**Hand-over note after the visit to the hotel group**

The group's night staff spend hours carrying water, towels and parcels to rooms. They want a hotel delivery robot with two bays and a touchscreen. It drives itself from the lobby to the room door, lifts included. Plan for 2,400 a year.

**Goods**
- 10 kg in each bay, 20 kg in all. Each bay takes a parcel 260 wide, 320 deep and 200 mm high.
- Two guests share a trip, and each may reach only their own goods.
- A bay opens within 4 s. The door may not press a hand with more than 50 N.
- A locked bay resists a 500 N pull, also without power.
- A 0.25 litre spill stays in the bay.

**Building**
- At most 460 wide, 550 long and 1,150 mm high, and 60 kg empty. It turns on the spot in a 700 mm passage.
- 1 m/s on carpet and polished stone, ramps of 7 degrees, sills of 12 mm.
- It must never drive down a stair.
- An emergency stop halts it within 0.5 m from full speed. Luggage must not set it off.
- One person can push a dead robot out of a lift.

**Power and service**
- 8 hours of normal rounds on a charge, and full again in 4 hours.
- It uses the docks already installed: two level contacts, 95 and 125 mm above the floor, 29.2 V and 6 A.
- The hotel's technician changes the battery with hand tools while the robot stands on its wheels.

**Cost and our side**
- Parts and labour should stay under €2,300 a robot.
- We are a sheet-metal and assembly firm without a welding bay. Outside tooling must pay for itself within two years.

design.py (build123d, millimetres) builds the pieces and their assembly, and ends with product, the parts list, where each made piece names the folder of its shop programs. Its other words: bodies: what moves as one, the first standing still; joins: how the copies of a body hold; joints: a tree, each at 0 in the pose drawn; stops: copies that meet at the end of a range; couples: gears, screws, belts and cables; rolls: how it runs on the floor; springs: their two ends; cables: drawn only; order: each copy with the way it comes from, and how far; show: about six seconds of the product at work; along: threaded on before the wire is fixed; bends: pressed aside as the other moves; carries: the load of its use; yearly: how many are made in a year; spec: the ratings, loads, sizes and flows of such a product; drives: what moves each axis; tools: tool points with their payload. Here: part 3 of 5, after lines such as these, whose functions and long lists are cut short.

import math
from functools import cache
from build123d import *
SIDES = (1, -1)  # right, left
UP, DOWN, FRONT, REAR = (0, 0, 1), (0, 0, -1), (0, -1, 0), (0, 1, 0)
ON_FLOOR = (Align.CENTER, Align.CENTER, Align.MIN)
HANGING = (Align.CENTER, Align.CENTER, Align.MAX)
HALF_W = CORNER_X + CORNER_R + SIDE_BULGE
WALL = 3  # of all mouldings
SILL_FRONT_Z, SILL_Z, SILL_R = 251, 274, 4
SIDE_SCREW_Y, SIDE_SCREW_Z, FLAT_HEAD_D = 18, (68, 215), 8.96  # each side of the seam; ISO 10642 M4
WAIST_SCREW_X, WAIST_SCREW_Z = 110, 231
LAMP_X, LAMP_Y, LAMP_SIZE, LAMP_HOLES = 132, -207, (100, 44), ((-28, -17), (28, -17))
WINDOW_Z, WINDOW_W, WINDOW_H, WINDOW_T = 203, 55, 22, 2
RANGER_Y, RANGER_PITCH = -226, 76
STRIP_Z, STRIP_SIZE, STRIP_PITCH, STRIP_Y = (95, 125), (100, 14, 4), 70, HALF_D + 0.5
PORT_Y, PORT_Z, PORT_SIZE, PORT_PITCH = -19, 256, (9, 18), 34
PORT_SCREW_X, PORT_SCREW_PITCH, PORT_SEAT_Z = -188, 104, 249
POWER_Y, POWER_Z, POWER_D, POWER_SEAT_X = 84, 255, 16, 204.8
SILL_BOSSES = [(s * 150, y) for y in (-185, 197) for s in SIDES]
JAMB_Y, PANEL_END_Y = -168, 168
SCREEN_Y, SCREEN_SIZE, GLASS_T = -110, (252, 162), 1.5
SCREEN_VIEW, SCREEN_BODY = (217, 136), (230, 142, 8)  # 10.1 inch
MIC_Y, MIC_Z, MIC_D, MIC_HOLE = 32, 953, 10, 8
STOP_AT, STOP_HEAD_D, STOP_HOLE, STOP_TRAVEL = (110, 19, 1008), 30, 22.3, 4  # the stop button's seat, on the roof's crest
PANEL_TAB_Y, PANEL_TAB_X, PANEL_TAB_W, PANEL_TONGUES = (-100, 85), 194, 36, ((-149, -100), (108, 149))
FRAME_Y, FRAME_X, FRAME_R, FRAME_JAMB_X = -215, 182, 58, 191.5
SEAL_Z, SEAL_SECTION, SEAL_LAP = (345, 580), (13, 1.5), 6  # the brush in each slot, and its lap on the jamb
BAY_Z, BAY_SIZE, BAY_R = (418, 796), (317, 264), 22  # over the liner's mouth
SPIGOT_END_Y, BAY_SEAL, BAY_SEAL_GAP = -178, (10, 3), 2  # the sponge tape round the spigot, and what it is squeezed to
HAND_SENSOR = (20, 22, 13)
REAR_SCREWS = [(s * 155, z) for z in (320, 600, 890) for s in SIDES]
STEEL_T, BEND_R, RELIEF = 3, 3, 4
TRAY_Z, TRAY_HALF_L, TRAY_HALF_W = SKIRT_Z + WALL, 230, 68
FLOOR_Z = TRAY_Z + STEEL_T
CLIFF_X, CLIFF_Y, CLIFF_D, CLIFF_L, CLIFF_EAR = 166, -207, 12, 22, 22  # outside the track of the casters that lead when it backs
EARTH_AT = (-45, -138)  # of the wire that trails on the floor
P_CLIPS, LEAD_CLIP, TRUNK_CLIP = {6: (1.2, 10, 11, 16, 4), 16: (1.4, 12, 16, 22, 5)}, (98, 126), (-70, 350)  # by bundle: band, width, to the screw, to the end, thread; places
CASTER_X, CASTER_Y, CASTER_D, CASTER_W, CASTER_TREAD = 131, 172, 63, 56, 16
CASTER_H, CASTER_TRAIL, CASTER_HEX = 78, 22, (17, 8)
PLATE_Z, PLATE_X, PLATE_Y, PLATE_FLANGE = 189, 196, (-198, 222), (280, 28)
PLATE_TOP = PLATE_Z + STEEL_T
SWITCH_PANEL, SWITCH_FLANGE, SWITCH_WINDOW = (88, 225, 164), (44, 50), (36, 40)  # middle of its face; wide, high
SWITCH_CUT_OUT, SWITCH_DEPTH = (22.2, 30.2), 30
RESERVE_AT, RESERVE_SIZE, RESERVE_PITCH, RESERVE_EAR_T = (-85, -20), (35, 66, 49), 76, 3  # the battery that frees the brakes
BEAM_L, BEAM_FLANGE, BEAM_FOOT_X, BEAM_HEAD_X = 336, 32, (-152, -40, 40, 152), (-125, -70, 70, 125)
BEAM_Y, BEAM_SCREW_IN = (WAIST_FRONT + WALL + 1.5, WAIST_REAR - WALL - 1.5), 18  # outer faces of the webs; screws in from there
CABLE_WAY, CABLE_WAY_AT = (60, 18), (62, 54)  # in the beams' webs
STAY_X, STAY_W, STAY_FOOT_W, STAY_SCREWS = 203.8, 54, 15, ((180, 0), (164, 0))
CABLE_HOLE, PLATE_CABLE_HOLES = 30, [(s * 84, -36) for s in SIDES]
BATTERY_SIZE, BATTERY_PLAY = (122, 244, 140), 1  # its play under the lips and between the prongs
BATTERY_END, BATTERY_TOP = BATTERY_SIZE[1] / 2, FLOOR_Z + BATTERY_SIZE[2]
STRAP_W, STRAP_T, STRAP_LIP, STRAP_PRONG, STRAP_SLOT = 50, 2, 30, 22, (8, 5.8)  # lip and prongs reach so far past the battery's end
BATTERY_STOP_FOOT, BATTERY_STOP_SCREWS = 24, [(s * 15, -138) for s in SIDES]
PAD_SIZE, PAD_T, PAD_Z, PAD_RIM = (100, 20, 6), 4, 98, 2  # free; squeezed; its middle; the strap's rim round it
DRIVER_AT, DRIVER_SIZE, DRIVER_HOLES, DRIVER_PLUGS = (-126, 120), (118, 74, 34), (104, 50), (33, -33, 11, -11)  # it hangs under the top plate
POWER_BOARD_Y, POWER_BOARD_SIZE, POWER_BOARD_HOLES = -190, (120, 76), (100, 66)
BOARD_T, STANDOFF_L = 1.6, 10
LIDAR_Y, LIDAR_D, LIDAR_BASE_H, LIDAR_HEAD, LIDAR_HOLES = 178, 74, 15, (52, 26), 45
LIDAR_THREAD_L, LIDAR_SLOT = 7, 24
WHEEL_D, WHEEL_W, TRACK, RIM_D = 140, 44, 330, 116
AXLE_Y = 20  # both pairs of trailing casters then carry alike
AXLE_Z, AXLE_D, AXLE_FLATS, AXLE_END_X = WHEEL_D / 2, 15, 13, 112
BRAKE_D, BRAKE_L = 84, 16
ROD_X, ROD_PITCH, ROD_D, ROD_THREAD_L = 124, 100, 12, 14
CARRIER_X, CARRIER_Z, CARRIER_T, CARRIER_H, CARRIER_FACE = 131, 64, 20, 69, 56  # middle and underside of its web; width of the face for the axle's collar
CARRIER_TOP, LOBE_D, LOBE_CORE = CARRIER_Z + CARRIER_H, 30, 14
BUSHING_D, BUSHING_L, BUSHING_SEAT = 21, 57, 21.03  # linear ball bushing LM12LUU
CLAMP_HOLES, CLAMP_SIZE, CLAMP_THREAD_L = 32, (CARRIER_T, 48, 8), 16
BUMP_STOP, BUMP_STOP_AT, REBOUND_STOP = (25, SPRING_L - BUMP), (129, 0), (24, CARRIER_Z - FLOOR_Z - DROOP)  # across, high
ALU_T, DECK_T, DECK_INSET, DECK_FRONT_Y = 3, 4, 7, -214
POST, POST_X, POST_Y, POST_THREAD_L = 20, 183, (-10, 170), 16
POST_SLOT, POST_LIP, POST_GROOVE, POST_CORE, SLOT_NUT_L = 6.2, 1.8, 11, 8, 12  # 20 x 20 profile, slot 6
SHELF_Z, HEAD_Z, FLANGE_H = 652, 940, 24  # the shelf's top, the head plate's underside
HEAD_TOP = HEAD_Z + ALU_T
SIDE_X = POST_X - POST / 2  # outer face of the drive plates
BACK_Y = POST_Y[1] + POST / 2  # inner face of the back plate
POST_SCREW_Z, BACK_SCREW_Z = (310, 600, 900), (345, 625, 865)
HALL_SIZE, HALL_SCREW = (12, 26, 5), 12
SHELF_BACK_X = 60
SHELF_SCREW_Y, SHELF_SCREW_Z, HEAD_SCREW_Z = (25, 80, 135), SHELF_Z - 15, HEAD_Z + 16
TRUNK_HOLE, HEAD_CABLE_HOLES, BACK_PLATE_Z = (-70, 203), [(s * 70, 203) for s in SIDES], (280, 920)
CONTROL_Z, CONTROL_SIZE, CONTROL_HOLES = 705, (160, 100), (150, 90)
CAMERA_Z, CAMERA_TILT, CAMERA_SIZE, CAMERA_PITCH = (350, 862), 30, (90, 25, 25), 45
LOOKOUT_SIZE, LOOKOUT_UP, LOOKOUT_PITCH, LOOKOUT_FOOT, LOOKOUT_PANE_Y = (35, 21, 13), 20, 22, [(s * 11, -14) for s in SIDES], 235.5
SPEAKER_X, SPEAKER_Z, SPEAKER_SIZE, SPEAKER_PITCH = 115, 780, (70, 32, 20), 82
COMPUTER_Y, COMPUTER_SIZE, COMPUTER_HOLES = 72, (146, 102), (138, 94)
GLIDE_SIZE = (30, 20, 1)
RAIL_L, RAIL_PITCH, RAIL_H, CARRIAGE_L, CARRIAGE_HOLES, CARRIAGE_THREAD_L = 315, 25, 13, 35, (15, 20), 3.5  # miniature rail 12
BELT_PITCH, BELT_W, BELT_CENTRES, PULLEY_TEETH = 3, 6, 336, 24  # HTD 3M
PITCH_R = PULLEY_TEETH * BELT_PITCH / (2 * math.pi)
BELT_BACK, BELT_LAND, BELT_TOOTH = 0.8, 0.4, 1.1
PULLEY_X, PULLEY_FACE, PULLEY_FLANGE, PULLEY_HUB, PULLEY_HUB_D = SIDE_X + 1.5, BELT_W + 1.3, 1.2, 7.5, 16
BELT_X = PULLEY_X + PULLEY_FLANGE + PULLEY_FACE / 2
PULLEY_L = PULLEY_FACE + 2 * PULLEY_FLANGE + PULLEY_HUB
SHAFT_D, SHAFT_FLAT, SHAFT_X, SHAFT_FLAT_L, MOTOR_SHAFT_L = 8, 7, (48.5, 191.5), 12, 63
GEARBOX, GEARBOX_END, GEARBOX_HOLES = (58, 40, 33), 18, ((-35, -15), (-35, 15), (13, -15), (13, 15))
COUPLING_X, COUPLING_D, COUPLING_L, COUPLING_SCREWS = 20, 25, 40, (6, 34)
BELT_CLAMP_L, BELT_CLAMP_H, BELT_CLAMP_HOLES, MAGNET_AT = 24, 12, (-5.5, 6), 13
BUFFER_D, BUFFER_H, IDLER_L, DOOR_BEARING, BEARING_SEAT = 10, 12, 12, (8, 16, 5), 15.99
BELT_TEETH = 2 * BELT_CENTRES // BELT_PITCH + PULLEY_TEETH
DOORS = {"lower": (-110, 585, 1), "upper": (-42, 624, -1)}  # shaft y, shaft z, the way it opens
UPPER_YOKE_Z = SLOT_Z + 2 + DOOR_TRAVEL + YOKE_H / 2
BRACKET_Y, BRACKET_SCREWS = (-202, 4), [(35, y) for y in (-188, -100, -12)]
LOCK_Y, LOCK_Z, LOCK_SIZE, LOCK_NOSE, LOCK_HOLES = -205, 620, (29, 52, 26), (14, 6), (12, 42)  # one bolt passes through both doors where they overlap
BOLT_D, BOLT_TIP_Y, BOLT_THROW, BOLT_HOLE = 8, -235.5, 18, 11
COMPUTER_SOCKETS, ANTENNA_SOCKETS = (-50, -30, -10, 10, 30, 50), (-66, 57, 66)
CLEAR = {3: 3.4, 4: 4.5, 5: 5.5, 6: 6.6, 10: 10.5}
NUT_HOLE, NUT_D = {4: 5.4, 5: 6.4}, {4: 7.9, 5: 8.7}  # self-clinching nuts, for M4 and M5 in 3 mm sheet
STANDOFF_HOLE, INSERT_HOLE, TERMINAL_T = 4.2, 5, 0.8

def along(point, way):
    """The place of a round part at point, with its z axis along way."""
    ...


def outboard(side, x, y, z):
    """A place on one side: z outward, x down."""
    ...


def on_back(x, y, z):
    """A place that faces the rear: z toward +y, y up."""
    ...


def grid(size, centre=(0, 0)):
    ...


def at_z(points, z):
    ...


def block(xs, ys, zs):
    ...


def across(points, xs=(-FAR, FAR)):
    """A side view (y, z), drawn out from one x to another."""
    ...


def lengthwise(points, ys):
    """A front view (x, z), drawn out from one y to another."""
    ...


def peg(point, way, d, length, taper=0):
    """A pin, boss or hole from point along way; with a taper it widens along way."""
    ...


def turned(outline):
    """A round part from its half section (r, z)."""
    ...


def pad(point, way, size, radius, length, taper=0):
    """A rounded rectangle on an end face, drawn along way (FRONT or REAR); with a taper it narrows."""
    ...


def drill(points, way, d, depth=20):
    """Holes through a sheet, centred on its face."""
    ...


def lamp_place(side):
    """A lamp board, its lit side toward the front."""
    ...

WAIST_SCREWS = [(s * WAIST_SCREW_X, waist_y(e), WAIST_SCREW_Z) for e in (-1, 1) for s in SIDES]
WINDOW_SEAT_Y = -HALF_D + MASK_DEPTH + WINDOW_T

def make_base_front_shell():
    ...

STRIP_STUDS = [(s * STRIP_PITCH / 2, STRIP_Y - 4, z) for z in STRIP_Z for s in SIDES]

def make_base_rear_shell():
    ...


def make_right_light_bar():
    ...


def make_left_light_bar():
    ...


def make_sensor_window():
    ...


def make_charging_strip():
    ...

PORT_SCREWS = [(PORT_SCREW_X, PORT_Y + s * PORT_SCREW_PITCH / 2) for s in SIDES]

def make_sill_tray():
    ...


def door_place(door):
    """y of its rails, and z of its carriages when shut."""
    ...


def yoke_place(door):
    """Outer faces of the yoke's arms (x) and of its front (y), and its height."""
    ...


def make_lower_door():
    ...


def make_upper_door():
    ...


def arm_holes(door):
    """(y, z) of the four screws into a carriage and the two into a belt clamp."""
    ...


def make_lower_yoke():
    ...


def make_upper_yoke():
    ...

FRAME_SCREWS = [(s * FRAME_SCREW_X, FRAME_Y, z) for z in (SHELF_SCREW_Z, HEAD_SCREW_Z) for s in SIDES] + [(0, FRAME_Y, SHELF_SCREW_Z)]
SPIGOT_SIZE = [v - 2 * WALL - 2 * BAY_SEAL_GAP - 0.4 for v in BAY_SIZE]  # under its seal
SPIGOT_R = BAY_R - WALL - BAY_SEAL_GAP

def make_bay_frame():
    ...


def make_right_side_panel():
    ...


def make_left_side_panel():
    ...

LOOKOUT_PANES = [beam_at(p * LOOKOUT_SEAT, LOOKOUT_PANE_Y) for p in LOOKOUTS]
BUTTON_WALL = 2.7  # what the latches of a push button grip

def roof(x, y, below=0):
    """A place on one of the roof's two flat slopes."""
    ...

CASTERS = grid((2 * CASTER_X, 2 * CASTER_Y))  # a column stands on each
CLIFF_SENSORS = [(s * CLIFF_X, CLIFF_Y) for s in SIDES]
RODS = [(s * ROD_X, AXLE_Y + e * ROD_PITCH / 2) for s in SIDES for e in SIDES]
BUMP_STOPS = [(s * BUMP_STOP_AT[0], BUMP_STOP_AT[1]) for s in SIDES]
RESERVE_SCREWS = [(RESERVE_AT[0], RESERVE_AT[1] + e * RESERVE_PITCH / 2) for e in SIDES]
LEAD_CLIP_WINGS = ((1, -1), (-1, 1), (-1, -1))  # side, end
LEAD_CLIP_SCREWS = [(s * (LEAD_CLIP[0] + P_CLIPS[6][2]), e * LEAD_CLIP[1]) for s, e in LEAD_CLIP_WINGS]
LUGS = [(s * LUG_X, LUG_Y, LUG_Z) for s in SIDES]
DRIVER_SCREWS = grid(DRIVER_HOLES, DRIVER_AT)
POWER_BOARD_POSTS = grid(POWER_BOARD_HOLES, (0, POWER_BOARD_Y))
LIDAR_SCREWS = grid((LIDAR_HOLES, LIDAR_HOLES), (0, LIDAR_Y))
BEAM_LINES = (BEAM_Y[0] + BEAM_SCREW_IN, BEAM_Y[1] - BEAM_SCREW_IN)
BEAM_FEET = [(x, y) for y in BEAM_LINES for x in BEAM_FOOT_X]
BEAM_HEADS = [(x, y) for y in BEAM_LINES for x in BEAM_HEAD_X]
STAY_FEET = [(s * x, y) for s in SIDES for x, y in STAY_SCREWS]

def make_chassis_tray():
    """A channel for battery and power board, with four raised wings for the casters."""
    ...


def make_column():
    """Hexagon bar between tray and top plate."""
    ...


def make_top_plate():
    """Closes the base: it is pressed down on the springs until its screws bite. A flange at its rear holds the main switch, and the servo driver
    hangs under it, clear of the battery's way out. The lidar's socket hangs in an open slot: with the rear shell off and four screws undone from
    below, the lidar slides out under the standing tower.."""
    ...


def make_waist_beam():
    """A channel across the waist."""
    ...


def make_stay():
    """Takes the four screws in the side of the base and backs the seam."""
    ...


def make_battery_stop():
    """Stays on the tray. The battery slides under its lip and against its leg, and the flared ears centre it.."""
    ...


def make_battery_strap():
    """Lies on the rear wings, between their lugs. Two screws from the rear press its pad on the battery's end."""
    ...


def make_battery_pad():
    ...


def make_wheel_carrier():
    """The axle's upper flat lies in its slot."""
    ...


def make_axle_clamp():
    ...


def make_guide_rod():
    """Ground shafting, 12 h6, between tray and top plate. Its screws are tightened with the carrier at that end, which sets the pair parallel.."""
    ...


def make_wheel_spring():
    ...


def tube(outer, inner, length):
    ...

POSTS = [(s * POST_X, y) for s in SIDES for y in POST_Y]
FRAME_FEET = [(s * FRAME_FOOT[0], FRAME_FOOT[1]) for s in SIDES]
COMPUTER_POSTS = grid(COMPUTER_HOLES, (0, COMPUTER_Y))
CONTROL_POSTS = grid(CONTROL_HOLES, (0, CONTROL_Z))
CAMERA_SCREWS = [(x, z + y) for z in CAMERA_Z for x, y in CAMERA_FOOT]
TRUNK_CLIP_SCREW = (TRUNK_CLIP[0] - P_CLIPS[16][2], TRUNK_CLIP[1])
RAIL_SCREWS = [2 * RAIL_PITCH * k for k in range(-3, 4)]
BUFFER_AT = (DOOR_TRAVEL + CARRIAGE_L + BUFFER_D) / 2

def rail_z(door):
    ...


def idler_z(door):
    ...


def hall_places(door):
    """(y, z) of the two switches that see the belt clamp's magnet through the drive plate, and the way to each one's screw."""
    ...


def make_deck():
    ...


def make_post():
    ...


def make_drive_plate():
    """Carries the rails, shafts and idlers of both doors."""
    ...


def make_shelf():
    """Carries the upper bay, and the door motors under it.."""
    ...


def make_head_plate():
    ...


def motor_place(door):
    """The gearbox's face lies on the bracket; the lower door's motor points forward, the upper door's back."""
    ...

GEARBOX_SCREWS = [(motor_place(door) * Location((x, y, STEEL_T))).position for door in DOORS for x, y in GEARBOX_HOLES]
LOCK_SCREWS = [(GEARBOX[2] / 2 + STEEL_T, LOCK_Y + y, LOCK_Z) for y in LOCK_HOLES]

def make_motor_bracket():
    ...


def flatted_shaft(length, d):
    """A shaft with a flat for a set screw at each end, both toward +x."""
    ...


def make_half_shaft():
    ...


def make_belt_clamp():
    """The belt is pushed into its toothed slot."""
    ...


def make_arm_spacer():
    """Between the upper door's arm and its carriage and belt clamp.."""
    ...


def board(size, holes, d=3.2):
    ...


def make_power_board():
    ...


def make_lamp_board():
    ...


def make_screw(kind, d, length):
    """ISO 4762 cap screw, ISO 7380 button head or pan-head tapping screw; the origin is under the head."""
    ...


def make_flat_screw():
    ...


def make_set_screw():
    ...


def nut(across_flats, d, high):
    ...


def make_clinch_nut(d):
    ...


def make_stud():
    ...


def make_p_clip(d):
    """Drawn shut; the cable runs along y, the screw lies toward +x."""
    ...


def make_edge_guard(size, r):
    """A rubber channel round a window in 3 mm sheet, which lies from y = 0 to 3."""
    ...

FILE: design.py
def make_slot_nut():
    """Its shoulders bear on the slot's lips at z = 0; a sprung ball on the slot's floor keeps it where it is put."""
    with BuildPart() as part:
        with BuildSketch(Plane.XZ):
            half = [(2.9, 1.2), (2.9, 0), (5, 0), (5, -1.6), (3.2, -3.4)]
            Polygon(*half, *[(-x, z) for x, z in half[::-1]], align=None)
        extrude(amount=SLOT_NUT_L / 2, both=True)
        with Locations((0, 4.3, 1.25 + POST_LIP + POST_CORE / 2 - POST / 2)):
            Sphere(1.25)
        Hole(2.5)
    return part.part


def make_insert():
    with BuildPart() as insert:
        Cylinder(INSERT_HOLE / 2, 6, align=HANGING)
        Hole(2)
    return insert.part


def make_ring_terminal():
    """Its barrel points along x."""
    with BuildPart() as terminal:
        add([tube(9, 4.3, TERMINAL_T), block((3, 10), (-1.8, 1.8), (0, TERMINAL_T)), peg((8, 0, 2.3), (1, 0, 0), 4.4, 8)])
    return terminal.part


def make_grommet(sheet):
    r, bore = CABLE_HOLE / 2, CABLE_HOLE / 2 - 2
    return turned([(bore, -2), (r + 2, -2), (r + 2, 0), (r, 0), (r, sheet), (r + 2, sheet), (r + 2, sheet + 2), (bore, sheet + 2)])


HUB_COLLAR = CARRIER_X + CARRIER_T / 2 - TRACK / 2


def make_hub_axle():
    """5.5 inch hub motor: z points outward from the wheel's middle."""
    end, r = AXLE_END_X - TRACK / 2, AXLE_D / 2
    with BuildPart() as axle:
        add(turned([(4, end), (r - 0.5, end), (r, end + 0.5), (r, HUB_COLLAR), (11, HUB_COLLAR), (11, -13.5), (r, -13.5), (r, 26), (0, 26), (0, 0), (4, 0)]))
        add([block((s * AXLE_FLATS / 2, s * AXLE_D), (-AXLE_D, AXLE_D), (end, HUB_COLLAR)) for s in SIDES], mode=Mode.SUBTRACT)
    return axle.part


def make_hub_brake():
    """Keyed on the axle; without current its springs press the lining on the rotor's cover."""
    r, back = BRAKE_D / 2, HUB_COLLAR + 1
    face = back + BRAKE_L
    return turned([(11, back), (r - 1, back), (r, back + 1), (r, face - 4), (r - 2, face - 4), (r - 2, face), (21, face), (21, -15), (11, -15)])


def make_hub_stator():
    with BuildPart() as stator:
        add(turned([(AXLE_D / 2, -1), (13, -1), (13, 5), (30, 5), (30, -2), (49, -2), (49, 18), (30, 18), (30, 11), (13, 11), (13, 16), (AXLE_D / 2, 16)]))
        with Locations((0, 0, 8)):
            with PolarLocations(45, 24):
                Box(14, 2, 22, mode=Mode.SUBTRACT)
    return stator.part


def make_hub_bearing():
    return tube(31.9, AXLE_D, 9)  # 6002


def make_hub_rotor():
    r = RIM_D / 2
    with BuildPart() as rotor:
        add(turned([(16, -13), (19, -13), (19, -6.8), (50, -6.8), (r - 7, -21), (r, -21), (r, 22), (r - 1, 23), (26, 23), (20, 28), (0, 28), (0, 26.2), (16, 26.2), (16, 17), (19, 17), (19, 20),
                    (50, 20), (50, -4), (16, -4)]))
        with Locations((0, 0, -21)):
            with PolarLocations(r - 3.5, 6):  # the cover's screws
                Cylinder(2.5, 2, mode=Mode.SUBTRACT)
    return rotor.part


def make_tyre():
    with BuildPart() as tyre:
        Cylinder(WHEEL_D / 2, WHEEL_W)
        fillet(tyre.edges().filter_by(GeomType.CIRCLE), 8)
        Cylinder(RIM_D / 2, WHEEL_W, mode=Mode.SUBTRACT)
        add([tube(WHEEL_D + 2, WHEEL_D - 3, 2).moved(Location((0, 0, z - 1))) for z in (-7, 7)], mode=Mode.SUBTRACT)
    return tyre.part


def make_ball_bushing():
    r, bore = BUSHING_D / 2, ROD_D / 2 + 0.02
    return turned([(bore, 0), (r - 0.4, 0), (r, 0.4), (r, BUSHING_L - 0.4), (r - 0.4, BUSHING_L), (bore, BUSHING_L)])


def make_bump_stop():
    """Its tapped plate seats on z = 0."""
    r, high = BUMP_STOP[0] / 2, BUMP_STOP[1]
    return turned([(0, 6), (3, 6), (3, 0), (r, 0), (r, high), (0, high)])


CASTER_AXLE = Location((0, -CASTER_TRAIL, CASTER_D / 2 - CASTER_H), (0, 90, 0))


def make_caster_stem():
    """The origin is its seating face; a standard spanner fits its hexagon."""
    with BuildPart() as stem:
        add(turned([(0, -30), (6, -30), (6, -27), (4, -27), (4, 0), (5, 0), (5, 14), (4, 15), (0, 15)]))
        with BuildSketch():
            RegularPolygon(CASTER_HEX[0] / 2, 6, major_radius=False)
        extrude(amount=-CASTER_HEX[1])
    return stem.part


def make_caster_body():
    between = CASTER_W - 2 * CASTER_TREAD - 1
    with BuildPart() as body:
        with Locations(CASTER_AXLE):
            Cylinder(CASTER_D / 2 - 3.5, between)
        with Locations((0, 0, -CASTER_HEX[1] - 0.05)):
            Cylinder(between / 2 - 0.5, 36, align=HANGING)
        add(turned([(0, -30.1), (6.1, -30.1), (6.1, -26.9), (4.05, -26.9), (4.05, 0), (0, 0)]), mode=Mode.SUBTRACT)
        with Locations(CASTER_AXLE):
            Cylinder(4.05, CASTER_W, mode=Mode.SUBTRACT)
    return body.part


def make_caster_wheels():
    r, outer = CASTER_D / 2 - 5, CASTER_W / 2
    half = [(4, outer - CASTER_TREAD), (r, outer - CASTER_TREAD), (r, outer - 1), (r - 4, outer), (0, outer)]
    return turned(half + [(u, -z) for u, z in half[::-1]])


def make_caster_tread():
    with BuildPart() as tread:
        Cylinder(CASTER_D / 2, CASTER_TREAD)
        fillet(tread.edges().filter_by(GeomType.CIRCLE), 3)
        Hole(CASTER_D / 2 - 5)
    return tread.part


def make_battery():
    with BuildPart() as pack:
        Box(*BATTERY_SIZE, align=ON_FLOOR)
        fillet(pack.edges().filter_by(Axis.Z), 6)
        fillet(pack.edges().group_by(Axis.Z)[-1], 2)
        add(block((37, 55), (0, BATTERY_SIZE[1] / 2 + 12), (100, 110)))  # XT60 socket
        add(block((-48, -34), (0, BATTERY_SIZE[1] / 2 + 8), (101, 109)))  # CAN socket
    return pack.part


def make_reserve_battery():
    with BuildPart() as pack:
        Box(*RESERVE_SIZE, align=ON_FLOOR)
        fillet(pack.edges().filter_by(Axis.Z), 4)
        with BuildSketch():
            SlotCenterToCenter(RESERVE_PITCH, 12, rotation=90)
        extrude(amount=RESERVE_EAR_T)
        drill([(0, e * RESERVE_PITCH / 2, 0) for e in SIDES], UP, CLEAR[4])
    return pack.part


def make_servo_driver():
    x, y, z = DRIVER_SIZE
    with BuildPart() as driver:
        Box(x, y, 3, align=ON_FLOOR)
        Box(x - 28, y, z - 8, align=ON_FLOOR)
        with Locations((0, 8, z - 8)):
            with GridLocations(8, 1, 11, 1):  # fins
                Box(2, y - 20, 8, align=ON_FLOOR)
        with Locations(*[(u, -y / 2 + 8, z - 8) for u in DRIVER_PLUGS]):  # motor, supply and bus plugs
            Box(18, 10, 8, align=ON_FLOOR)
        drill(at_z(grid(DRIVER_HOLES), 0), UP, CLEAR[4], 8)
    return driver.part


def make_lidar():
    r, head = LIDAR_D / 2, LIDAR_HEAD[0] / 2
    top = LIDAR_BASE_H + LIDAR_HEAD[1]
    with BuildPart() as lidar:
        add(turned([(0, 0), (r, 0), (r, LIDAR_BASE_H - 1), (r - 1, LIDAR_BASE_H), (head, LIDAR_BASE_H), (head - 2, top - 2), (head - 4, top), (0, top)]))
        drill(at_z(grid((LIDAR_HOLES, LIDAR_HOLES)), 0), UP, 3, 2 * LIDAR_THREAD_L)
        Box(12, 6, 8, align=HANGING)  # socket, entered from the side
    return lidar.part


def make_stop_body():
    """For a 22.3 hole (IEC 60947-5-1); z = 0 is the panel's face."""
    return turned([(0, -45), (10.5, -45), (10.5, -14), (11, -14), (11, 0), (14.5, 0), (14.5, 4), (9, 4), (9, 7), (5.05, 7), (5.05, 0), (7.1, 0), (7.1, -7), (0, -7)])


def make_stop_head():
    r, under = STOP_HEAD_D / 2, 7 + STOP_TRAVEL
    return turned([(0, -2), (7, -2), (7, 0), (5, 0), (5, under), (r, under), (r, under + 6), (r - 1, under + 8), (r - 5, under + 9.5), (0, under + 10)])


def make_push_button():
    with BuildPart() as button:
        add(turned([(0, -24), (POWER_D / 2 - 1, -24), (POWER_D / 2, -22), (POWER_D / 2, 0), (POWER_D / 2 + 1.2, 0), (POWER_D / 2 + 1.2, 1.5), (6.5, 1.5), (6.5, 1), (6, 1), (6, 2), (0, 2)]))
        for s in SIDES:  # latches
            add(lengthwise([(s * 7, -BUTTON_WALL), (s * 8.7, -BUTTON_WALL), (s * 7, -9)], (-1.5, 1.5)))
    return button.part


def latches(half, wide):
    """Two barbs that spring out behind 3 mm sheet whose face is z = 0, in a hole of 2 x half."""
    return [lengthwise([(s * (half - 1), -STEEL_T), (s * (half + 0.6), -STEEL_T), (s * (half - 1), -STEEL_T - 6)], (-wide / 2, wide / 2)) for s in SIDES]


def make_main_switch():
    """z = 0 is the panel's face."""
    wide, high = SWITCH_CUT_OUT
    with BuildPart() as switch:
        Box(wide - 0.2, high - 0.2, SWITCH_DEPTH, align=HANGING)
        Box(wide + 2.5, high + 2.5, 2, align=ON_FLOOR)
        add(across([(2 - high / 2, 2), (high / 2 - 2, 2), (high / 2 - 2, 6.5), (0, 3.5)], (2 - wide / 2, wide / 2 - 2)))
        add(latches(wide / 2, 5))
    return switch.part


def make_cliff_sensor():
    """It looks along z; z = 0 is the wing's underside."""
    r = CLIFF_D / 2
    with BuildPart() as sensor:
        add(turned([(0, -CLIFF_L), (r - 1, -CLIFF_L), (r - 0.1, 1 - CLIFF_L), (r - 0.1, 0), (r + 1, 0), (r + 1, 1.5), (r - 2, 1.5), (r - 2, 1), (0, 1)]))
        add(latches(r, 2))
    return sensor.part


def make_floor_sensor():
    """It looks along z; z = 0 is its bracket."""
    with BuildPart() as sensor:
        Box(*LOOKOUT_SIZE, align=ON_FLOOR)
        fillet(sensor.edges().filter_by(Axis.Z), 3)
        drill([(s * 7, 0, LOOKOUT_SIZE[2]) for s in SIDES], UP, 9, 2)  # lenses
        drill([(s * LOOKOUT_PITCH / 2, 0, 0) for s in SIDES], UP, 3, 10)
    return sensor.part


def make_hand_sensor():
    """It looks down across a bay's opening; y = 0 is stuck on the frame."""
    wide, deep, high = HAND_SENSOR
    with BuildPart() as sensor:
        add(block((-wide / 2, wide / 2), (0, deep), (0, high)))
        drill([(s * 4, deep / 2, 0) for s in SIDES], UP, 4, 1)  # lenses
    return sensor.part


def make_bay_seal():
    """Drawn at its free thickness."""
    wide, thick = BAY_SEAL
    with BuildPart() as seal:
        add(pad((0, 0, 0), FRONT, [v + 2 * thick for v in SPIGOT_SIZE], SPIGOT_R + thick, wide))
        add(pad((0, 0, 0), FRONT, SPIGOT_SIZE, SPIGOT_R, wide), mode=Mode.SUBTRACT)
    return seal.part


def make_service_ports():
    """Three sockets in one housing; the origin is between its screws, on their seats."""
    face = -PORT_SCREW_X - 202
    with BuildPart() as ports:
        add(block((face, 8), (-44, 44), (-3, 17)))
        with BuildSketch():
            SlotCenterToCenter(PORT_SCREW_PITCH, 9, rotation=90)
        extrude(amount=3)
        drill([(0, s * PORT_SCREW_PITCH / 2, 0) for s in SIDES], UP, CLEAR[3])
        with Locations(*[(face, i * PORT_PITCH, PORT_Z - PORT_SEAT_Z) for i in (-1, 0, 1)]):
            Box(7, PORT_SIZE[0] - 0.6, PORT_SIZE[1] - 0.6)
            Box(18, 5.1, 12.5, mode=Mode.SUBTRACT)  # USB type A
    return ports.part


def make_ranger():
    with BuildPart() as module:
        Box(RANGER_PITCH + 10, 16, 2, align=HANGING)
        with GridLocations(26, 1, 2, 1):
            Cylinder(7, 7, align=ON_FLOOR)
        Box(12, 6, 8, align=HANGING)  # socket
        drill([(s * RANGER_PITCH / 2, 0, 0) for s in SIDES], UP, CLEAR[3])
    return module.part


def make_screen():
    with BuildPart() as screen:
        with BuildSketch():
            RectangleRounded(*SCREEN_SIZE, 7.5)
        extrude(amount=-GLASS_T)
        Box(*SCREEN_BODY[:2], GLASS_T + SCREEN_BODY[2], align=HANGING)
        Box(*SCREEN_VIEW, 0.3, align=HANGING, mode=Mode.SUBTRACT)
        with Locations((0, 45, -GLASS_T - SCREEN_BODY[2])):  # socket
            Box(30, 12, 5, align=HANGING)
    return screen.part


def slab(size):
    with BuildPart() as part:
        Box(*size, align=HANGING)
    return part.part


def make_computer():
    with BuildPart() as computer:
        add(board(COMPUTER_SIZE, grid(COMPUTER_HOLES)))
        with Locations(*[(x, COMPUTER_SIZE[1] / 2 - 9, BOARD_T) for x in COMPUTER_SOCKETS], (0, -COMPUTER_SIZE[1] / 2 + 9, BOARD_T)):  # sockets
            Box(15, 17, 14, align=ON_FLOOR)
        with Locations(*[(x, 18, BOARD_T) for x in ANTENNA_SOCKETS], (2.5 - COMPUTER_SIZE[0] / 2, MIC_Y - COMPUTER_Y + 16, BOARD_T)):
            Box(5, 5, 4, align=ON_FLOOR)
        with Locations((0, 0, BOARD_T)):  # heat sink
            Box(96, 58, 4, align=ON_FLOOR)
            with GridLocations(6.3, 1, 16, 1):
                Box(1.5, 58, 20, align=ON_FLOOR)
        with BuildSketch(Plane.XY.offset(BOARD_T + 20)):  # fan
            RectangleRounded(50, 50, 3)
            Circle(23.5, mode=Mode.SUBTRACT)
            Circle(11)
            with PolarLocations(17, 7):
                Rectangle(15, 3)
        extrude(amount=10)
    return computer.part


def make_camera():
    x, y, z = CAMERA_SIZE
    with BuildPart() as camera:
        with BuildSketch():
            SlotOverall(x, y)
        extrude(amount=z)
        drill([(u, 0, z) for u in (-30, -12, 18, 32)], UP, 9, 2)  # lenses
        drill([(s * CAMERA_PITCH / 2, 0, 0) for s in SIDES], UP, 3, 10)
    return camera.part


def make_speaker():
    x, y, z = SPEAKER_SIZE
    with BuildPart() as speaker:
        Box(x, y, z, align=ON_FLOOR)
        fillet(speaker.edges().filter_by(Axis.Z), 4)
        with BuildSketch():
            SlotCenterToCenter(SPEAKER_PITCH, 10)
        extrude(amount=3)
        with BuildSketch(Plane.XY.offset(z)):
            SlotOverall(x - 10, y - 6)
        extrude(amount=-3, taper=50, mode=Mode.SUBTRACT)
        drill([(s * SPEAKER_PITCH / 2, 0, 0) for s in SIDES], UP, CLEAR[3])
    return speaker.part


def make_gearbox():
    """z = 0 is its mounting face; the motor lies toward -x."""
    x, y, z = GEARBOX
    with BuildPart() as gearbox:
        with Locations((GEARBOX_END - x / 2, 0, 0)):
            Box(x, y, z, align=HANGING)
        fillet(gearbox.edges().filter_by(Axis.Z), 3)
        Cylinder(6.5, 1, align=ON_FLOOR)
        Hole(SHAFT_D / 2 + 0.05)
        drill(at_z(GEARBOX_HOLES, 0), UP, 4, 12)
    return gearbox.part


def make_gear_motor_can():
    """With the encoder's cap and its socket."""
    with BuildPart() as can:
        add(turned([(0, 0), (15.75, 0), (15.75, 52), (14, 52), (14, 59), (13, 60), (0, 60)]))
        add(block((12, 19), (-7, 7), (53, 59)))
    return can.part


BOLT_COLLAR = (12, 8, 6)  # across, behind the lock's front, long


def make_lock_body():
    """The origin is on the bolt's axis, in the body's front; its side toward +x lies on the motor bracket."""
    (wide, long, high), side, (collar, start, length) = LOCK_SIZE, GEARBOX[2] / 2, BOLT_COLLAR
    with BuildPart() as body:
        add([block((side - wide, side), (0, long), (-high / 2, high / 2)), peg((0, 0, 0), FRONT, *LOCK_NOSE)])
        drill([(0, 0, 0)], REAR, BOLT_D + 0.1, 2 * long)
        add(peg((0, start, 0), REAR, collar + 0.2, length + BOLT_THROW), mode=Mode.SUBTRACT)
        drill([(side, y, 0) for y in LOCK_HOLES], (1, 0, 0), 4, 14)
    return body.part


def make_lock_bolt():
    """Drawn thrown, by the lock's own spring; the coil draws it in along z."""
    r, tip, tail, (collar, start, length) = BOLT_D / 2, BOLT_TIP_Y - LOCK_Y, LOCK_SIZE[1] + 2, BOLT_COLLAR
    return turned([(0, tip), (r - 1, tip), (r, tip + 1), (r, start), (collar / 2, start), (collar / 2, start + length), (r, start + length), (r, tail), (0, tail)])


def make_rail():
    with BuildPart() as rail:
        Box(RAIL_L, 12, 8, align=ON_FLOOR)
        add([block((-RAIL_L, RAIL_L), (s * 5, s * 7), (4.5, 6.5)) for s in SIDES], mode=Mode.SUBTRACT)
        with Locations((0, 0, 8)):
            with GridLocations(RAIL_PITCH, 1, 13, 1):
                CounterBoreHole(1.75, 3, 4.5)
    return rail.part


def make_carriage():
    with BuildPart() as carriage:
        add(block((-CARRIAGE_L / 2, CARRIAGE_L / 2), (-13.5, 13.5), (3, RAIL_H)))
        add(block((-CARRIAGE_L, CARRIAGE_L), (-6.05, 6.05), (0, 8.1)), mode=Mode.SUBTRACT)
        add([block((-CARRIAGE_L / 2, CARRIAGE_L / 2), (s * 5.05, s * 7), (4.55, 6.45)) for s in SIDES])
        drill(at_z(grid(CARRIAGE_HOLES), RAIL_H), UP, 3, 2 * CARRIAGE_THREAD_L)
    return carriage.part


def toothed_wheel(bore, hub):
    r = PITCH_R - BELT_LAND
    with BuildPart() as pulley:
        with BuildSketch(Plane.XY.offset(PULLEY_FLANGE)):
            Circle(r)
            with PolarLocations(r, PULLEY_TEETH, start_angle=180 / PULLEY_TEETH):
                Polygon((0.3, 1.2), (-1.25, 0.7), (-1.25, -0.7), (0.3, -1.2), align=None, mode=Mode.SUBTRACT)
        extrude(amount=PULLEY_FACE)
        with Locations((0, 0, 0), (0, 0, PULLEY_FLANGE + PULLEY_FACE)):
            Cylinder(13, PULLEY_FLANGE, align=ON_FLOOR)
        if hub:
            Cylinder(PULLEY_HUB_D / 2, PULLEY_L, align=ON_FLOOR)
            add(peg((0, 0, PULLEY_L - hub / 2), (1, 0, 0), 4, 10), mode=Mode.SUBTRACT)
        Hole(bore / 2)
    return pulley.part


def make_idler_sleeve():
    """The inner rings of the idler's two bearings, with their spacer; z = 0 is the drive plate."""
    start = PULLEY_X - SIDE_X
    end = start + PULLEY_FACE + 2 * PULLEY_FLANGE
    return turned([(2.55, 0), (6, 0), (6, start - 0.3), (4.95, start - 0.3), (4.95, end + 0.3), (6, end + 0.3), (6, IDLER_L), (2.55, IDLER_L)])


def make_belt():
    """Pulleys at x = 0 and x = BELT_CENTRES."""
    def point(s, h):
        turn, radius = math.pi * PITCH_R, PITCH_R + h
        far, s = divmod(s, BELT_CENTRES + turn)
        a = max(s - BELT_CENTRES, 0) / PITCH_R
        x, y = min(s, BELT_CENTRES) + radius * math.sin(a), radius * math.cos(a)
        return (BELT_CENTRES - x, -y, -BELT_W / 2) if far else (x, y, -BELT_W / 2)

    tooth = ((-1, 0), (-0.55, BELT_TOOTH), (0.55, BELT_TOOTH), (1, 0))
    inside = [point((k + 0.5) * BELT_PITCH + u, -BELT_LAND - h) for k in range(BELT_TEETH) for u, h in tooth]
    with BuildSketch(Plane.XY.offset(-BELT_W / 2)) as back:
        SlotCenterPoint((BELT_CENTRES / 2, 0), (0, 0), 2 * (PITCH_R + BELT_BACK))
    with BuildPart() as belt:
        extrude(Face(back.sketch.wire(), [Wire.make_polygon(inside)]), amount=BELT_W, dir=UP)
    return belt.part


def make_coupling():
    """A friction pack, which slips when an open door is pushed with 100 N, and a flexible disc, which takes up the gearbox's misalignment."""
    r, bore = COUPLING_D / 2, SHAFT_D / 2 + 0.01
    with BuildPart() as coupling:
        add(turned([(bore, 0), (r, 0), (r, 12), (r - 3, 12), (r - 3, 15), (r, 15), (r, 23), (r - 4, 23), (r - 4, 28), (r, 28), (r, COUPLING_L), (bore, COUPLING_L)]))
        add([peg((0, 0, z), (1, 0, 0), 4, r + 1) for z in COUPLING_SCREWS], mode=Mode.SUBTRACT)
    return coupling.part


def make_door_bearing_outer():
    """Its flange is caught between drive plate and pulley."""
    bore, outer, wide = DOOR_BEARING
    return turned([(5.35, 0), (outer / 2, 0), (outer / 2, wide - 1), (outer / 2 + 1, wide - 1), (outer / 2 + 1, wide), (5.35, wide)])


def make_buffer():
    return turned([(0, -6), (2, -6), (2, 0), (BUFFER_D / 2, 0), (BUFFER_D / 2, BUFFER_H - 1), (BUFFER_D / 2 - 1, BUFFER_H), (0, BUFFER_H)])


def make_hall_switch():
    """It senses at the origin; its screw lies toward +x."""
    wide, long, high = HALL_SIZE
    with BuildPart() as switch:
        add(block((-7, long - 7), (-wide / 2, wide / 2), (0, high)))
        drill([(HALL_SCREW, 0, 0)], UP, CLEAR[3])
    return switch.part


# ---------------------------------------------------------------- assembly

def places(points, way):
    return [along(p, way) for p in points]


def belt_side(side, x, y, z):
    """A place on one side: z outward, y toward the rear."""
    return Plane((side * x, y, z), x_dir=(0, 0, -side), z_dir=(side, 0, 0)).location


def belt_place(door, side):
    y, z, way = DOORS[door]
    return Plane((side * BELT_X, y, z), x_dir=(0, 0, way), z_dir=(1, 0, 0)).location


def camera_place(z):
    """Both cameras look down: the upper one far ahead, the lower one at the floor from 0.2 m on."""
    return on_back(0, BACK_Y + ALU_T, z)


def flat_across(x, y=0, z=0):
    """A plate whose x and y are the robot's y and z, with its lower face at x."""
    return Plane((x, y, z), x_dir=REAR, z_dir=(1, 0, 0)).location


HERE = Location()
UNITS = [(door, side) for door in DOORS for side in SIDES]  # the four belts
WHEELS = [outboard(s, TRACK / 2, AXLE_Y, AXLE_Z) for s in SIDES]
SWIVELS = [Location(p) for p in at_z(CASTERS, CASTER_H)]
RAILS = [outboard(s, SIDE_X, door_place(d)[0], rail_z(d)) for d, s in UNITS]
CLAMPS = [belt_side(s, SIDE_X + 1, DOORS[d][0] - PITCH_R, door_place(d)[1]) for d, s in UNITS]
IDLERS = [outboard(s, SIDE_X, DOORS[d][0], idler_z(d)) for d, s in UNITS]
SHAFTS = [outboard(s, 0, *DOORS[d][:2]) for d, s in UNITS]
HALLS = [Plane((SIDE_X - ALU_T, y, z), x_dir=(0, 0, e), z_dir=(-1, 0, 0)).location for d in DOORS for y, z, e in hall_places(d)]
SIDE_NUTS = [Plane((s * (SIDE_X + POST_LIP), y, z), x_dir=REAR, z_dir=(-s, 0, 0)).location for s in SIDES for y in POST_Y for z in POST_SCREW_Z]
BACK_NUTS = [on_back(s * POST_X, BACK_Y - POST_LIP, z) for s in SIDES for z in BACK_SCREW_Z]
IDLER_NUTS = [Plane((s * (SIDE_X - ALU_T), DOORS[d][0], idler_z(d)), x_dir=REAR, z_dir=(s, 0, 0)).location for d, s in UNITS]
STOP = along(STOP_AT, UP)
RANGER = Plane((0, RANGER_Y, WINDOW_Z), x_dir=(1, 0, 0), z_dir=FRONT).location
CONTROL = on_back(0, BACK_Y + STANDOFF_L, CONTROL_Z)
ARM_X = {door: yoke_place(door)[0] for door in DOORS}
LOCK = (0, LOCK_Y, LOCK_Z)
CLAMP_Z = AXLE_Z - AXLE_FLATS / 2 - CLAMP_SIZE[2]
EARTH = Plane((*EARTH_AT, TRAY_Z), x_dir=FRONT, z_dir=DOWN).location
HAND_SENSORS = [Location((0, FRAME_Y + WALL, z + SPIGOT_SIZE[1] / 2 - WALL)) for z in BAY_Z]
BACK_FACE = BACK_Y + ALU_T
SET_OUT = Location((SHAFT_FLAT - SHAFT_D / 2 + 5, 0, 0), (0, 90, 0))  # a set screw on its flat
ANTENNAS = [roof(x, 160, WALL) for x in (-85, 0, 85)]
NUT_H = 3.2  # M4

# Self-clinching nuts: sheet, thread, the way that they stand out of it, and their seats
NUT_SETS = [
    ("Chassis tray-1", 5, DOWN, at_z(BATTERY_STOP_SCREWS, TRAY_Z)),
    ("Chassis tray-1", 5, FRONT, [(x, y - STEEL_T, z) for x, y, z in LUGS]),
    ("Chassis tray-1", 4, DOWN, at_z(RESERVE_SCREWS, TRAY_Z) + at_z(LEAD_CLIP_SCREWS, CASTER_H)),
    ("Chassis tray-1", 4, UP, at_z([EARTH_AT], FLOOR_Z)),
    ("Top plate-1", 5, DOWN, at_z(BEAM_FEET, PLATE_Z)),
    ("Top plate-1", 4, DOWN, at_z(STAY_FEET, PLATE_Z)),
    ("Top plate-1", 4, UP, at_z(DRIVER_SCREWS, PLATE_TOP)),
    ("Shelf-1", 4, REAR, [(x, FRAME_Y + WALL + ALU_T, z) for x, y, z in FRAME_SCREWS if z < SHELF_Z]),
    ("Shelf-1", 4, FRONT, [(s * SHELF_BACK_X, BACK_Y - ALU_T, SHELF_SCREW_Z) for s in SIDES]),
    ("Motor bracket-1", 4, DOWN, at_z(BRACKET_SCREWS, SHELF_Z - ALU_T - STEEL_T)),
    ("Head plate-1", 4, REAR, [(x, FRAME_Y + WALL + ALU_T, z) for x, y, z in FRAME_SCREWS if z > SHELF_Z]),
    ("Back plate-1", 4, FRONT, [(x, BACK_Y, z) for x, z in REAR_SCREWS + CAMERA_SCREWS]),
    ("Back plate-1", 5, FRONT, [(TRUNK_CLIP_SCREW[0], BACK_Y, TRUNK_CLIP_SCREW[1])]),
]
for k, (side, web) in enumerate(zip(SIDES, BEAM_Y), 1):
    inward = (-side, 0, 0)
    NUT_SETS += [
        (f"Waist beam-{k}", 5, DOWN, [(x, BEAM_LINES[k - 1], SILL_Z - DECK_T - STEEL_T) for x in BEAM_HEAD_X]),
        (f"Waist beam-{k}", 4, (0, side, 0), [(s * WAIST_SCREW_X, web + side * STEEL_T, WAIST_SCREW_Z) for s in SIDES]),
        (f"Stay-{k}", 4, inward, [(side * (STAY_X - STEEL_T), e * SIDE_SCREW_Y, z) for e in SIDES for z in SIDE_SCREW_Z]),
        (f"Drive plate-{k}", 4, inward, [(side * (SIDE_X - ALU_T), door_place(d)[0], rail_z(d) + e * BUFFER_AT) for d in DOORS for e in SIDES]),
        ("Shelf-1", 4, inward, [(side * (SIDE_X - 2 * ALU_T), y, SHELF_SCREW_Z) for y in SHELF_SCREW_Y]),
        ("Head plate-1", 4, inward, [(side * (PANEL_TAB_X - ALU_T), y, HEAD_SCREW_Z) for y in PANEL_TAB_Y]),
    ]
NUTS = {d: [(sheet, way, p) for sheet, size, way, points in NUT_SETS if size == d for p in points] for d in NUT_HOLE}


def lift(z):
    return Location((0, 0, z))


def arm_screws(door, part):
    return [outboard(s, ARM_X[door], y, z) for s in SIDES for y, z in arm_holes(door)[part]]


if __name__ == "__main__":
    m3x6, m3x8, m4x8, m5x8 = (make_screw("ISO7380", *size) for size in ((3, 6), (3, 8), (4, 8), (5, 8)))
    small_tapper, large_tapper = make_screw("TAPPING", 2.9, 9.5), make_screw("TAPPING", 4.2, 13)
    column, carrier, rod, spring, stay = make_column(), make_wheel_carrier(), make_guide_rod(), make_wheel_spring(), make_stay()
    post, plate, rail, carriage, belt, clamp = make_post(), make_drive_plate(), make_rail(), make_carriage(), make_belt(), make_belt_clamp()
    pulley, idler, slot_nut, set_screw = toothed_wheel(SHAFT_D + 0.02, PULLEY_HUB), toothed_wheel(10, 0), make_slot_nut(), make_set_screw()
    standoff, buffer = tube(STANDOFF_HOLE, 3, STANDOFF_L), make_buffer()
    assembly = Compound(children=[
        HERE * make_chassis_tray(),  # Chassis tray-1

        *[along(p, way) * make_clinch_nut(4) for sheet, way, p in NUTS[4]],  # Clinch nut M4
        *[along(p, way) * make_clinch_nut(5) for sheet, way, p in NUTS[5]],  # Clinch nut M5
        *[p * make_caster_stem() for p in SWIVELS],  # Caster stem
        *[p * make_caster_body() for p in SWIVELS],  # Caster body
        *[p * CASTER_AXLE * make_caster_wheels() for p in SWIVELS],  # Caster wheels
        *[p * CASTER_AXLE * lift(s * (CASTER_W - CASTER_TREAD) / 2) * make_caster_tread() for p in SWIVELS for s in SIDES],  # Caster tread
        *[Location(p, (0, 0, 30)) * column for p in at_z(CASTERS, CASTER_H + STEEL_T)],  # Column
        *[along(p, DOWN) * make_cliff_sensor() for p in at_z(CLIFF_SENSORS, CASTER_H)],  # Cliff sensor
        *[Location(p) * rod for p in at_z(RODS, FLOOR_Z)],  # Guide rod
        *[p * make_screw("ISO7380", 6, 12) for p in places(at_z(RODS, TRAY_Z), DOWN) + places(at_z(RODS, PLATE_TOP), UP)],  # Rod screw
        *[Location((s * CARRIER_X, AXLE_Y, CARRIER_Z), (0, 0, 90 - 90 * s)) * carrier for s in SIDES],  # Wheel carrier
        *[Location(p) * make_ball_bushing() for p in at_z(RODS, CARRIER_Z)],  # Ball bushing
        *[Location(p) * spring for p in at_z(RODS, CARRIER_TOP)],  # Wheel spring
        *[p * make_bump_stop() for p in places(at_z(BUMP_STOPS, PLATE_Z), DOWN)],  # Bump stop
        *[Location(p) * tube(REBOUND_STOP[0], ROD_D + 1, REBOUND_STOP[1]) for p in at_z(RODS, FLOOR_Z)],  # Rebound stop
        *[p * make_screw("ISO7380", 6, 8) for p in places(at_z(BUMP_STOPS, PLATE_TOP), UP)],  # Stop screw
        *[Location((s * CARRIER_X, AXLE_Y, CLAMP_Z)) * make_axle_clamp() for s in SIDES],  # Axle clamp
        *[along((s * CARRIER_X, AXLE_Y + e * CLAMP_HOLES / 2, CLAMP_Z), DOWN) * make_screw("ISO7380", 6, 20) for s in SIDES for e in SIDES],  # Axle screw
        *[p * make_hub_axle() for p in WHEELS],  # Hub axle
        *[p * make_hub_brake() for p in WHEELS],  # Hub brake
        *[p * make_hub_stator() for p in WHEELS],  # Hub stator
        *[p * lift(z) * make_hub_bearing() for p in WHEELS for z in (-13, 17)],  # Hub bearing
        *[p * make_hub_rotor() for p in WHEELS],  # Hub rotor
        *[p * make_tyre() for p in WHEELS],  # Tyre
        *[Location((s * LEAD_CLIP[0], e * LEAD_CLIP[1], CASTER_H + STEEL_T), (0, 0, 90 - 90 * s)) * make_p_clip(6) for s, e in LEAD_CLIP_WINGS],  # Lead clip
        *[p * m4x8 for p in places(at_z(LEAD_CLIP_SCREWS, CASTER_H + STEEL_T + 2 * P_CLIPS[6][0]), UP)],  # Lead clip screw
        lift(FLOOR_Z) * make_battery(),  # Battery-1
        HERE * make_battery_stop(),  # Battery stop-1
        *[p * m5x8 for p in places(at_z(BATTERY_STOP_SCREWS, FLOOR_Z + STRAP_T), UP)],  # Battery stop screw
        on_back(0, BATTERY_END + PAD_T - PAD_SIZE[2], PAD_Z) * make_battery_pad(),  # Battery pad-1
        HERE * make_battery_strap(),  # Battery strap-1
        *[p * lift(STRAP_T) * make_screw("ISO7380", 5, 10) for p in places(LUGS, REAR)],  # Strap screw
        Location((*RESERVE_AT, FLOOR_Z)) * make_reserve_battery(),  # Reserve battery-1
        *[p * m4x8 for p in places(at_z(RESERVE_SCREWS, FLOOR_Z + RESERVE_EAR_T), UP)],  # Reserve screw
        Location((*DRIVER_AT, PLATE_Z), (180, 0, 0)) * make_servo_driver(),  # Servo driver-1
        *[p * m4x8 for p in places(at_z(DRIVER_SCREWS, PLATE_Z - 3), DOWN)],  # Driver screw
        Location((0, POWER_BOARD_Y, TRAY_Z + STANDOFF_L)) * make_power_board(),  # Power board-1
        *[p * standoff for p in places(at_z(POWER_BOARD_POSTS, TRAY_Z), UP) + places(at_z(COMPUTER_POSTS, HEAD_Z), UP) + [on_back(x, BACK_Y, z) for x, z in CONTROL_POSTS]],  # Standoff
        *[p * lift(STANDOFF_L + BOARD_T) * m3x8 for p in places(at_z(POWER_BOARD_POSTS, TRAY_Z), UP) + places(at_z(COMPUTER_POSTS, HEAD_Z), UP) + [on_back(x, BACK_Y, z) for x, z in CONTROL_POSTS]],  # Board screw
        HERE * make_top_plate(),  # Top plate-1
        *[p * make_screw("ISO7380", 6, 16) for p in places(at_z(CASTERS, PLATE_TOP), UP)],  # Column screw
        on_back(*SWITCH_PANEL) * make_main_switch(),  # Main switch-1
        *[Location(p) * make_grommet(STEEL_T) for p in at_z(PLATE_CABLE_HOLES, PLATE_Z) + at_z(HEAD_CABLE_HOLES, HEAD_Z)],  # Grommet
        *[Location((0, y, PLATE_TOP), (0, 0, a)) * make_waist_beam() for y, a in zip(BEAM_Y, (0, 180))],  # Waist beam
        *[p * m5x8 for p in places(at_z(BEAM_FEET, PLATE_TOP + STEEL_T), UP)],  # Beam screw
        *[Location((s * CABLE_WAY_AT[0], BEAM_Y[1] - STEEL_T, PLATE_TOP + CABLE_WAY_AT[1])) * make_edge_guard(CABLE_WAY, CABLE_WAY[1] / 2) for s in SIDES],  # Beam edge guard
        *[Rot(0, 0, 90 - 90 * s) * stay for s in SIDES],  # Stay
        *[p * m4x8 for p in places(at_z(STAY_FEET, PLATE_TOP + STEEL_T), UP)],  # Stay screw
        Location((0, LIDAR_Y, PLATE_TOP)) * make_lidar(),  # Lidar-1
        *[p * make_screw("ISO4762", 3, 8) for p in places(at_z(LIDAR_SCREWS, PLATE_Z), DOWN)],  # Lidar screw
        HERE * make_base_front_shell(),  # Base front shell-1
        HERE * make_base_rear_shell(),  # Base rear shell-1
        *[p * make_screw("ISO7380", 4, 10) for p in places(WAIST_SCREWS[:2], FRONT) + places(WAIST_SCREWS[2:], REAR)],  # Waist screw
        *[outboard(s, HALF_W, e * SIDE_SCREW_Y, z) * make_flat_screw() for e in SIDES for s in SIDES for z in SIDE_SCREW_Z],  # Side screw
        HERE * make_right_light_bar(),  # Right light bar-1
        HERE * make_left_light_bar(),  # Left light bar-1
        *[lamp_place(s) * make_lamp_board() for s in SIDES],  # Lamp board
        *[p * Location((x, y, 0), (180, 0, 0)) * small_tapper for p, x, y in [(lamp_place(s), *h) for s in SIDES for h in LAMP_HOLES] + [(RANGER * lift(-2), s * RANGER_PITCH / 2, 0) for s in SIDES]],  # Front screw
        *[p * make_sensor_window() for p in [Plane((0, WINDOW_SEAT_Y, WINDOW_Z), x_dir=(1, 0, 0), z_dir=FRONT).location, *[on_back(*p) for p in LOOKOUT_PANES]]],  # Sensor window
        RANGER * make_ranger(),  # Range sensor-1
        STOP * make_stop_body(),  # Stop button body-1
        STOP * make_stop_head(),  # Stop button head-1
        STOP * lift(-WALL - 5) * nut(27, 22, 5),  # Stop button nut-1
        *[on_back(0, STRIP_Y, z) * make_charging_strip() for z in STRIP_Z],  # Charging strip
        *[along((x, STRIP_Y + STRIP_SIZE[2], z), FRONT) * make_stud() for x, y, z in STRIP_STUDS],  # Strip stud
        *[p * nut(7, 4, NUT_H) for p in places(STRIP_STUDS, FRONT) + [along(p, FRONT) * lift(NUT_H + TERMINAL_T) for p in STRIP_STUDS[::2]]],  # Strip nut
        *[p * make_ring_terminal() for p in [Plane(p, x_dir=(1, 0, 0), z_dir=FRONT).location * lift(NUT_H) for p in STRIP_STUDS[::2]] + [EARTH]],  # Ring terminal
        EARTH * lift(TERMINAL_T) * m4x8,  # Earth screw-1
        HERE * make_sill_tray(),  # Sill tray-1
        Location((PORT_SCREW_X, PORT_Y, PORT_SEAT_Z)) * make_service_ports(),  # Service ports-1
        *[p * small_tapper for p in places(at_z(PORT_SCREWS, PORT_SEAT_Z + 3), UP)],  # Port screw
        outboard(-1, POWER_SEAT_X, POWER_Y, POWER_Z) * make_push_button(),  # Power button-1
        HERE * make_deck(),  # Deck-1
        *[p * make_screw("ISO7380", 5, 10) for p in places(at_z(BEAM_HEADS, SILL_Z), UP)],  # Deck screw
        Location((*TRUNK_HOLE, SILL_Z - DECK_T)) * make_grommet(DECK_T),  # Deck grommet-1
        *[p * large_tapper for p in places(at_z(SILL_BOSSES, SILL_Z), UP)],  # Sill screw
        *[Location(p) * post for p in at_z(POSTS, SILL_Z)],  # Post
        *[p * make_screw("ISO7380", 5, 16) for p in places(at_z(POSTS, SILL_Z - DECK_T), DOWN) + places(at_z(POSTS, HEAD_TOP), UP)],  # Post screw
        *[flat_across(x) * plate for x in (SIDE_X - ALU_T, -SIDE_X)],  # Drive plate
        *[p * slot_nut for p in SIDE_NUTS + BACK_NUTS + IDLER_NUTS],  # Slot nut
        *[p * lift(POST_LIP + ALU_T) * m5x8 for p in SIDE_NUTS + BACK_NUTS],  # Plate screw
        *[p * rail for p in RAILS],  # Rail
        *[p * Location((u, 0, 3.5)) * make_screw("ISO4762", 3, 8) for p in RAILS for u in RAIL_SCREWS],  # Rail screw
        *[outboard(s, SIDE_X, *door_place(d)) * carriage for d, s in UNITS],  # Carriage
        *[p * Location((e * BUFFER_AT, 0, 0)) * buffer for p in RAILS for e in SIDES],  # Buffer
        HERE * make_shelf(),  # Shelf-1
        *[outboard(s, SIDE_X, y, SHELF_SCREW_Z) * m4x8 for s in SIDES for y in SHELF_SCREW_Y],  # Shelf screw
        HERE * make_motor_bracket(),  # Motor bracket-1
        *[p * m4x8 for p in places(at_z(BRACKET_SCREWS, SHELF_Z), UP)],  # Bracket screw
        *[motor_place(d) * make_gearbox() for d in DOORS],  # Door gearbox
        *[motor_place(d) * Location((GEARBOX_END - GEARBOX[0], 0, -GEARBOX[2] / 2), (0, -90, 0)) * Rot(0, 0, 180) * make_gear_motor_can() for d in DOORS],  # Door motor
        *[p * lift(-MOTOR_SHAFT_L / 2) * flatted_shaft(MOTOR_SHAFT_L, SHAFT_D) for p in SHAFTS[::2]],  # Door motor shaft
        *[p * m4x8 for p in places(GEARBOX_SCREWS, (1, 0, 0))],  # Gearbox screw
        Location(LOCK) * make_lock_body(),  # Lock body-1
        along(LOCK, REAR) * make_lock_bolt(),  # Lock bolt-1
        *[p * m4x8 for p in places(LOCK_SCREWS, (1, 0, 0))],  # Lock screw
        *[p * lift(COUPLING_X) * make_coupling() for p in SHAFTS],  # Coupling
        *[p * lift(SHAFT_X[0]) * make_half_shaft() for p in SHAFTS],  # Half shaft
        *[p * lift(SIDE_X - ALU_T - 1) * make_door_bearing_outer() for p in SHAFTS],  # Shaft bearing outer ring
        *[p * lift(SIDE_X - ALU_T - 1) * tube(10.6, *DOOR_BEARING[::2]) for p in SHAFTS],  # Shaft bearing inner ring
        *[p * lift(PULLEY_X) * pulley for p in SHAFTS],  # Pulley
        *[p * lift(x) * SET_OUT * set_screw for p in SHAFTS for x in (*[COUPLING_X + u for u in COUPLING_SCREWS], PULLEY_X + PULLEY_L - PULLEY_HUB / 2)],  # Set screw
        *[p * lift(PULLEY_X - SIDE_X) * idler for p in IDLERS],  # Idler
        *[p * make_idler_sleeve() for p in IDLERS],  # Idler sleeve
        *[p * lift(IDLER_L) * make_screw("ISO7380", 5, 20) for p in IDLERS],  # Idler screw
        *[belt_place(d, s) * belt for d, s in UNITS],  # Belt
        *[p * clamp for p in CLAMPS],  # Belt clamp
        *[p * Location((0, MAGNET_AT, 0)) * Cylinder(3, 3, align=ON_FLOOR) for p in CLAMPS[::2]],  # Magnet
        *[p * make_hall_switch() for p in HALLS],  # Limit switch
        *[p * Location((HALL_SCREW, 0, HALL_SIZE[2])) * m3x8 for p in HALLS],  # Switch screw
        HERE * make_head_plate(),  # Head plate-1
        HERE * make_bay_frame(),  # Bay frame-1
        *[p * m4x8 for p in places(FRAME_SCREWS, FRONT) + places(at_z(FRAME_FEET, SILL_Z + WALL), UP)],  # Frame screw
        *[Location((s * (FRAME_JAMB_X - SEAL_LAP + SEAL_SECTION[0] / 2), JAMB_Y + WALL + SEAL_SECTION[1] / 2, SEAL_Z[1])) * slab((*SEAL_SECTION, SEAL_Z[1] - SEAL_Z[0])) for s in SIDES],  # Slot seal
        *[Location((0, SPIGOT_END_Y, z)) * make_bay_seal() for z in BAY_Z],  # Bay seal
        *[p * make_hand_sensor() for p in HAND_SENSORS],  # Hand sensor
        HERE * make_lower_door(),  # Lower door-1
        HERE * make_lower_yoke(),  # Lower yoke-1
        *[p * m3x6 for p in arm_screws("lower", slice(4))],  # Lower arm screw
        *[p * small_tapper for p in arm_screws("lower", slice(4, 6))],  # Lower clamp screw
        HERE * make_upper_door(),  # Upper door-1
        HERE * make_upper_yoke(),  # Upper yoke-1
        *[outboard(s, ARM_X["upper"] + GLIDE_SIZE[2], JAMB_Y + GLIDE_SIZE[1] / 2, UPPER_YOKE_Z) * slab(GLIDE_SIZE) for s in SIDES],  # Glide pad
        *[belt_side(s, SIDE_X + RAIL_H, *door_place("upper")) * make_arm_spacer() for s in SIDES],  # Arm spacer
        *[p * make_screw("ISO7380", 3, 14) for p in arm_screws("upper", slice(4))],  # Upper arm screw
        *[p * make_screw("TAPPING", 2.9, 19) for p in arm_screws("upper", slice(4, 6))],  # Upper clamp screw
        HERE * make_right_side_panel(),  # Right side panel-1
        HERE * make_left_side_panel(),  # Left side panel-1
        *[outboard(s, PANEL_TAB_X + WALL, y, HEAD_SCREW_Z) * m4x8 for s in SIDES for y in PANEL_TAB_Y],  # Panel screw
        Location((0, COMPUTER_Y, HEAD_Z + STANDOFF_L)) * make_computer(),  # Computer-1
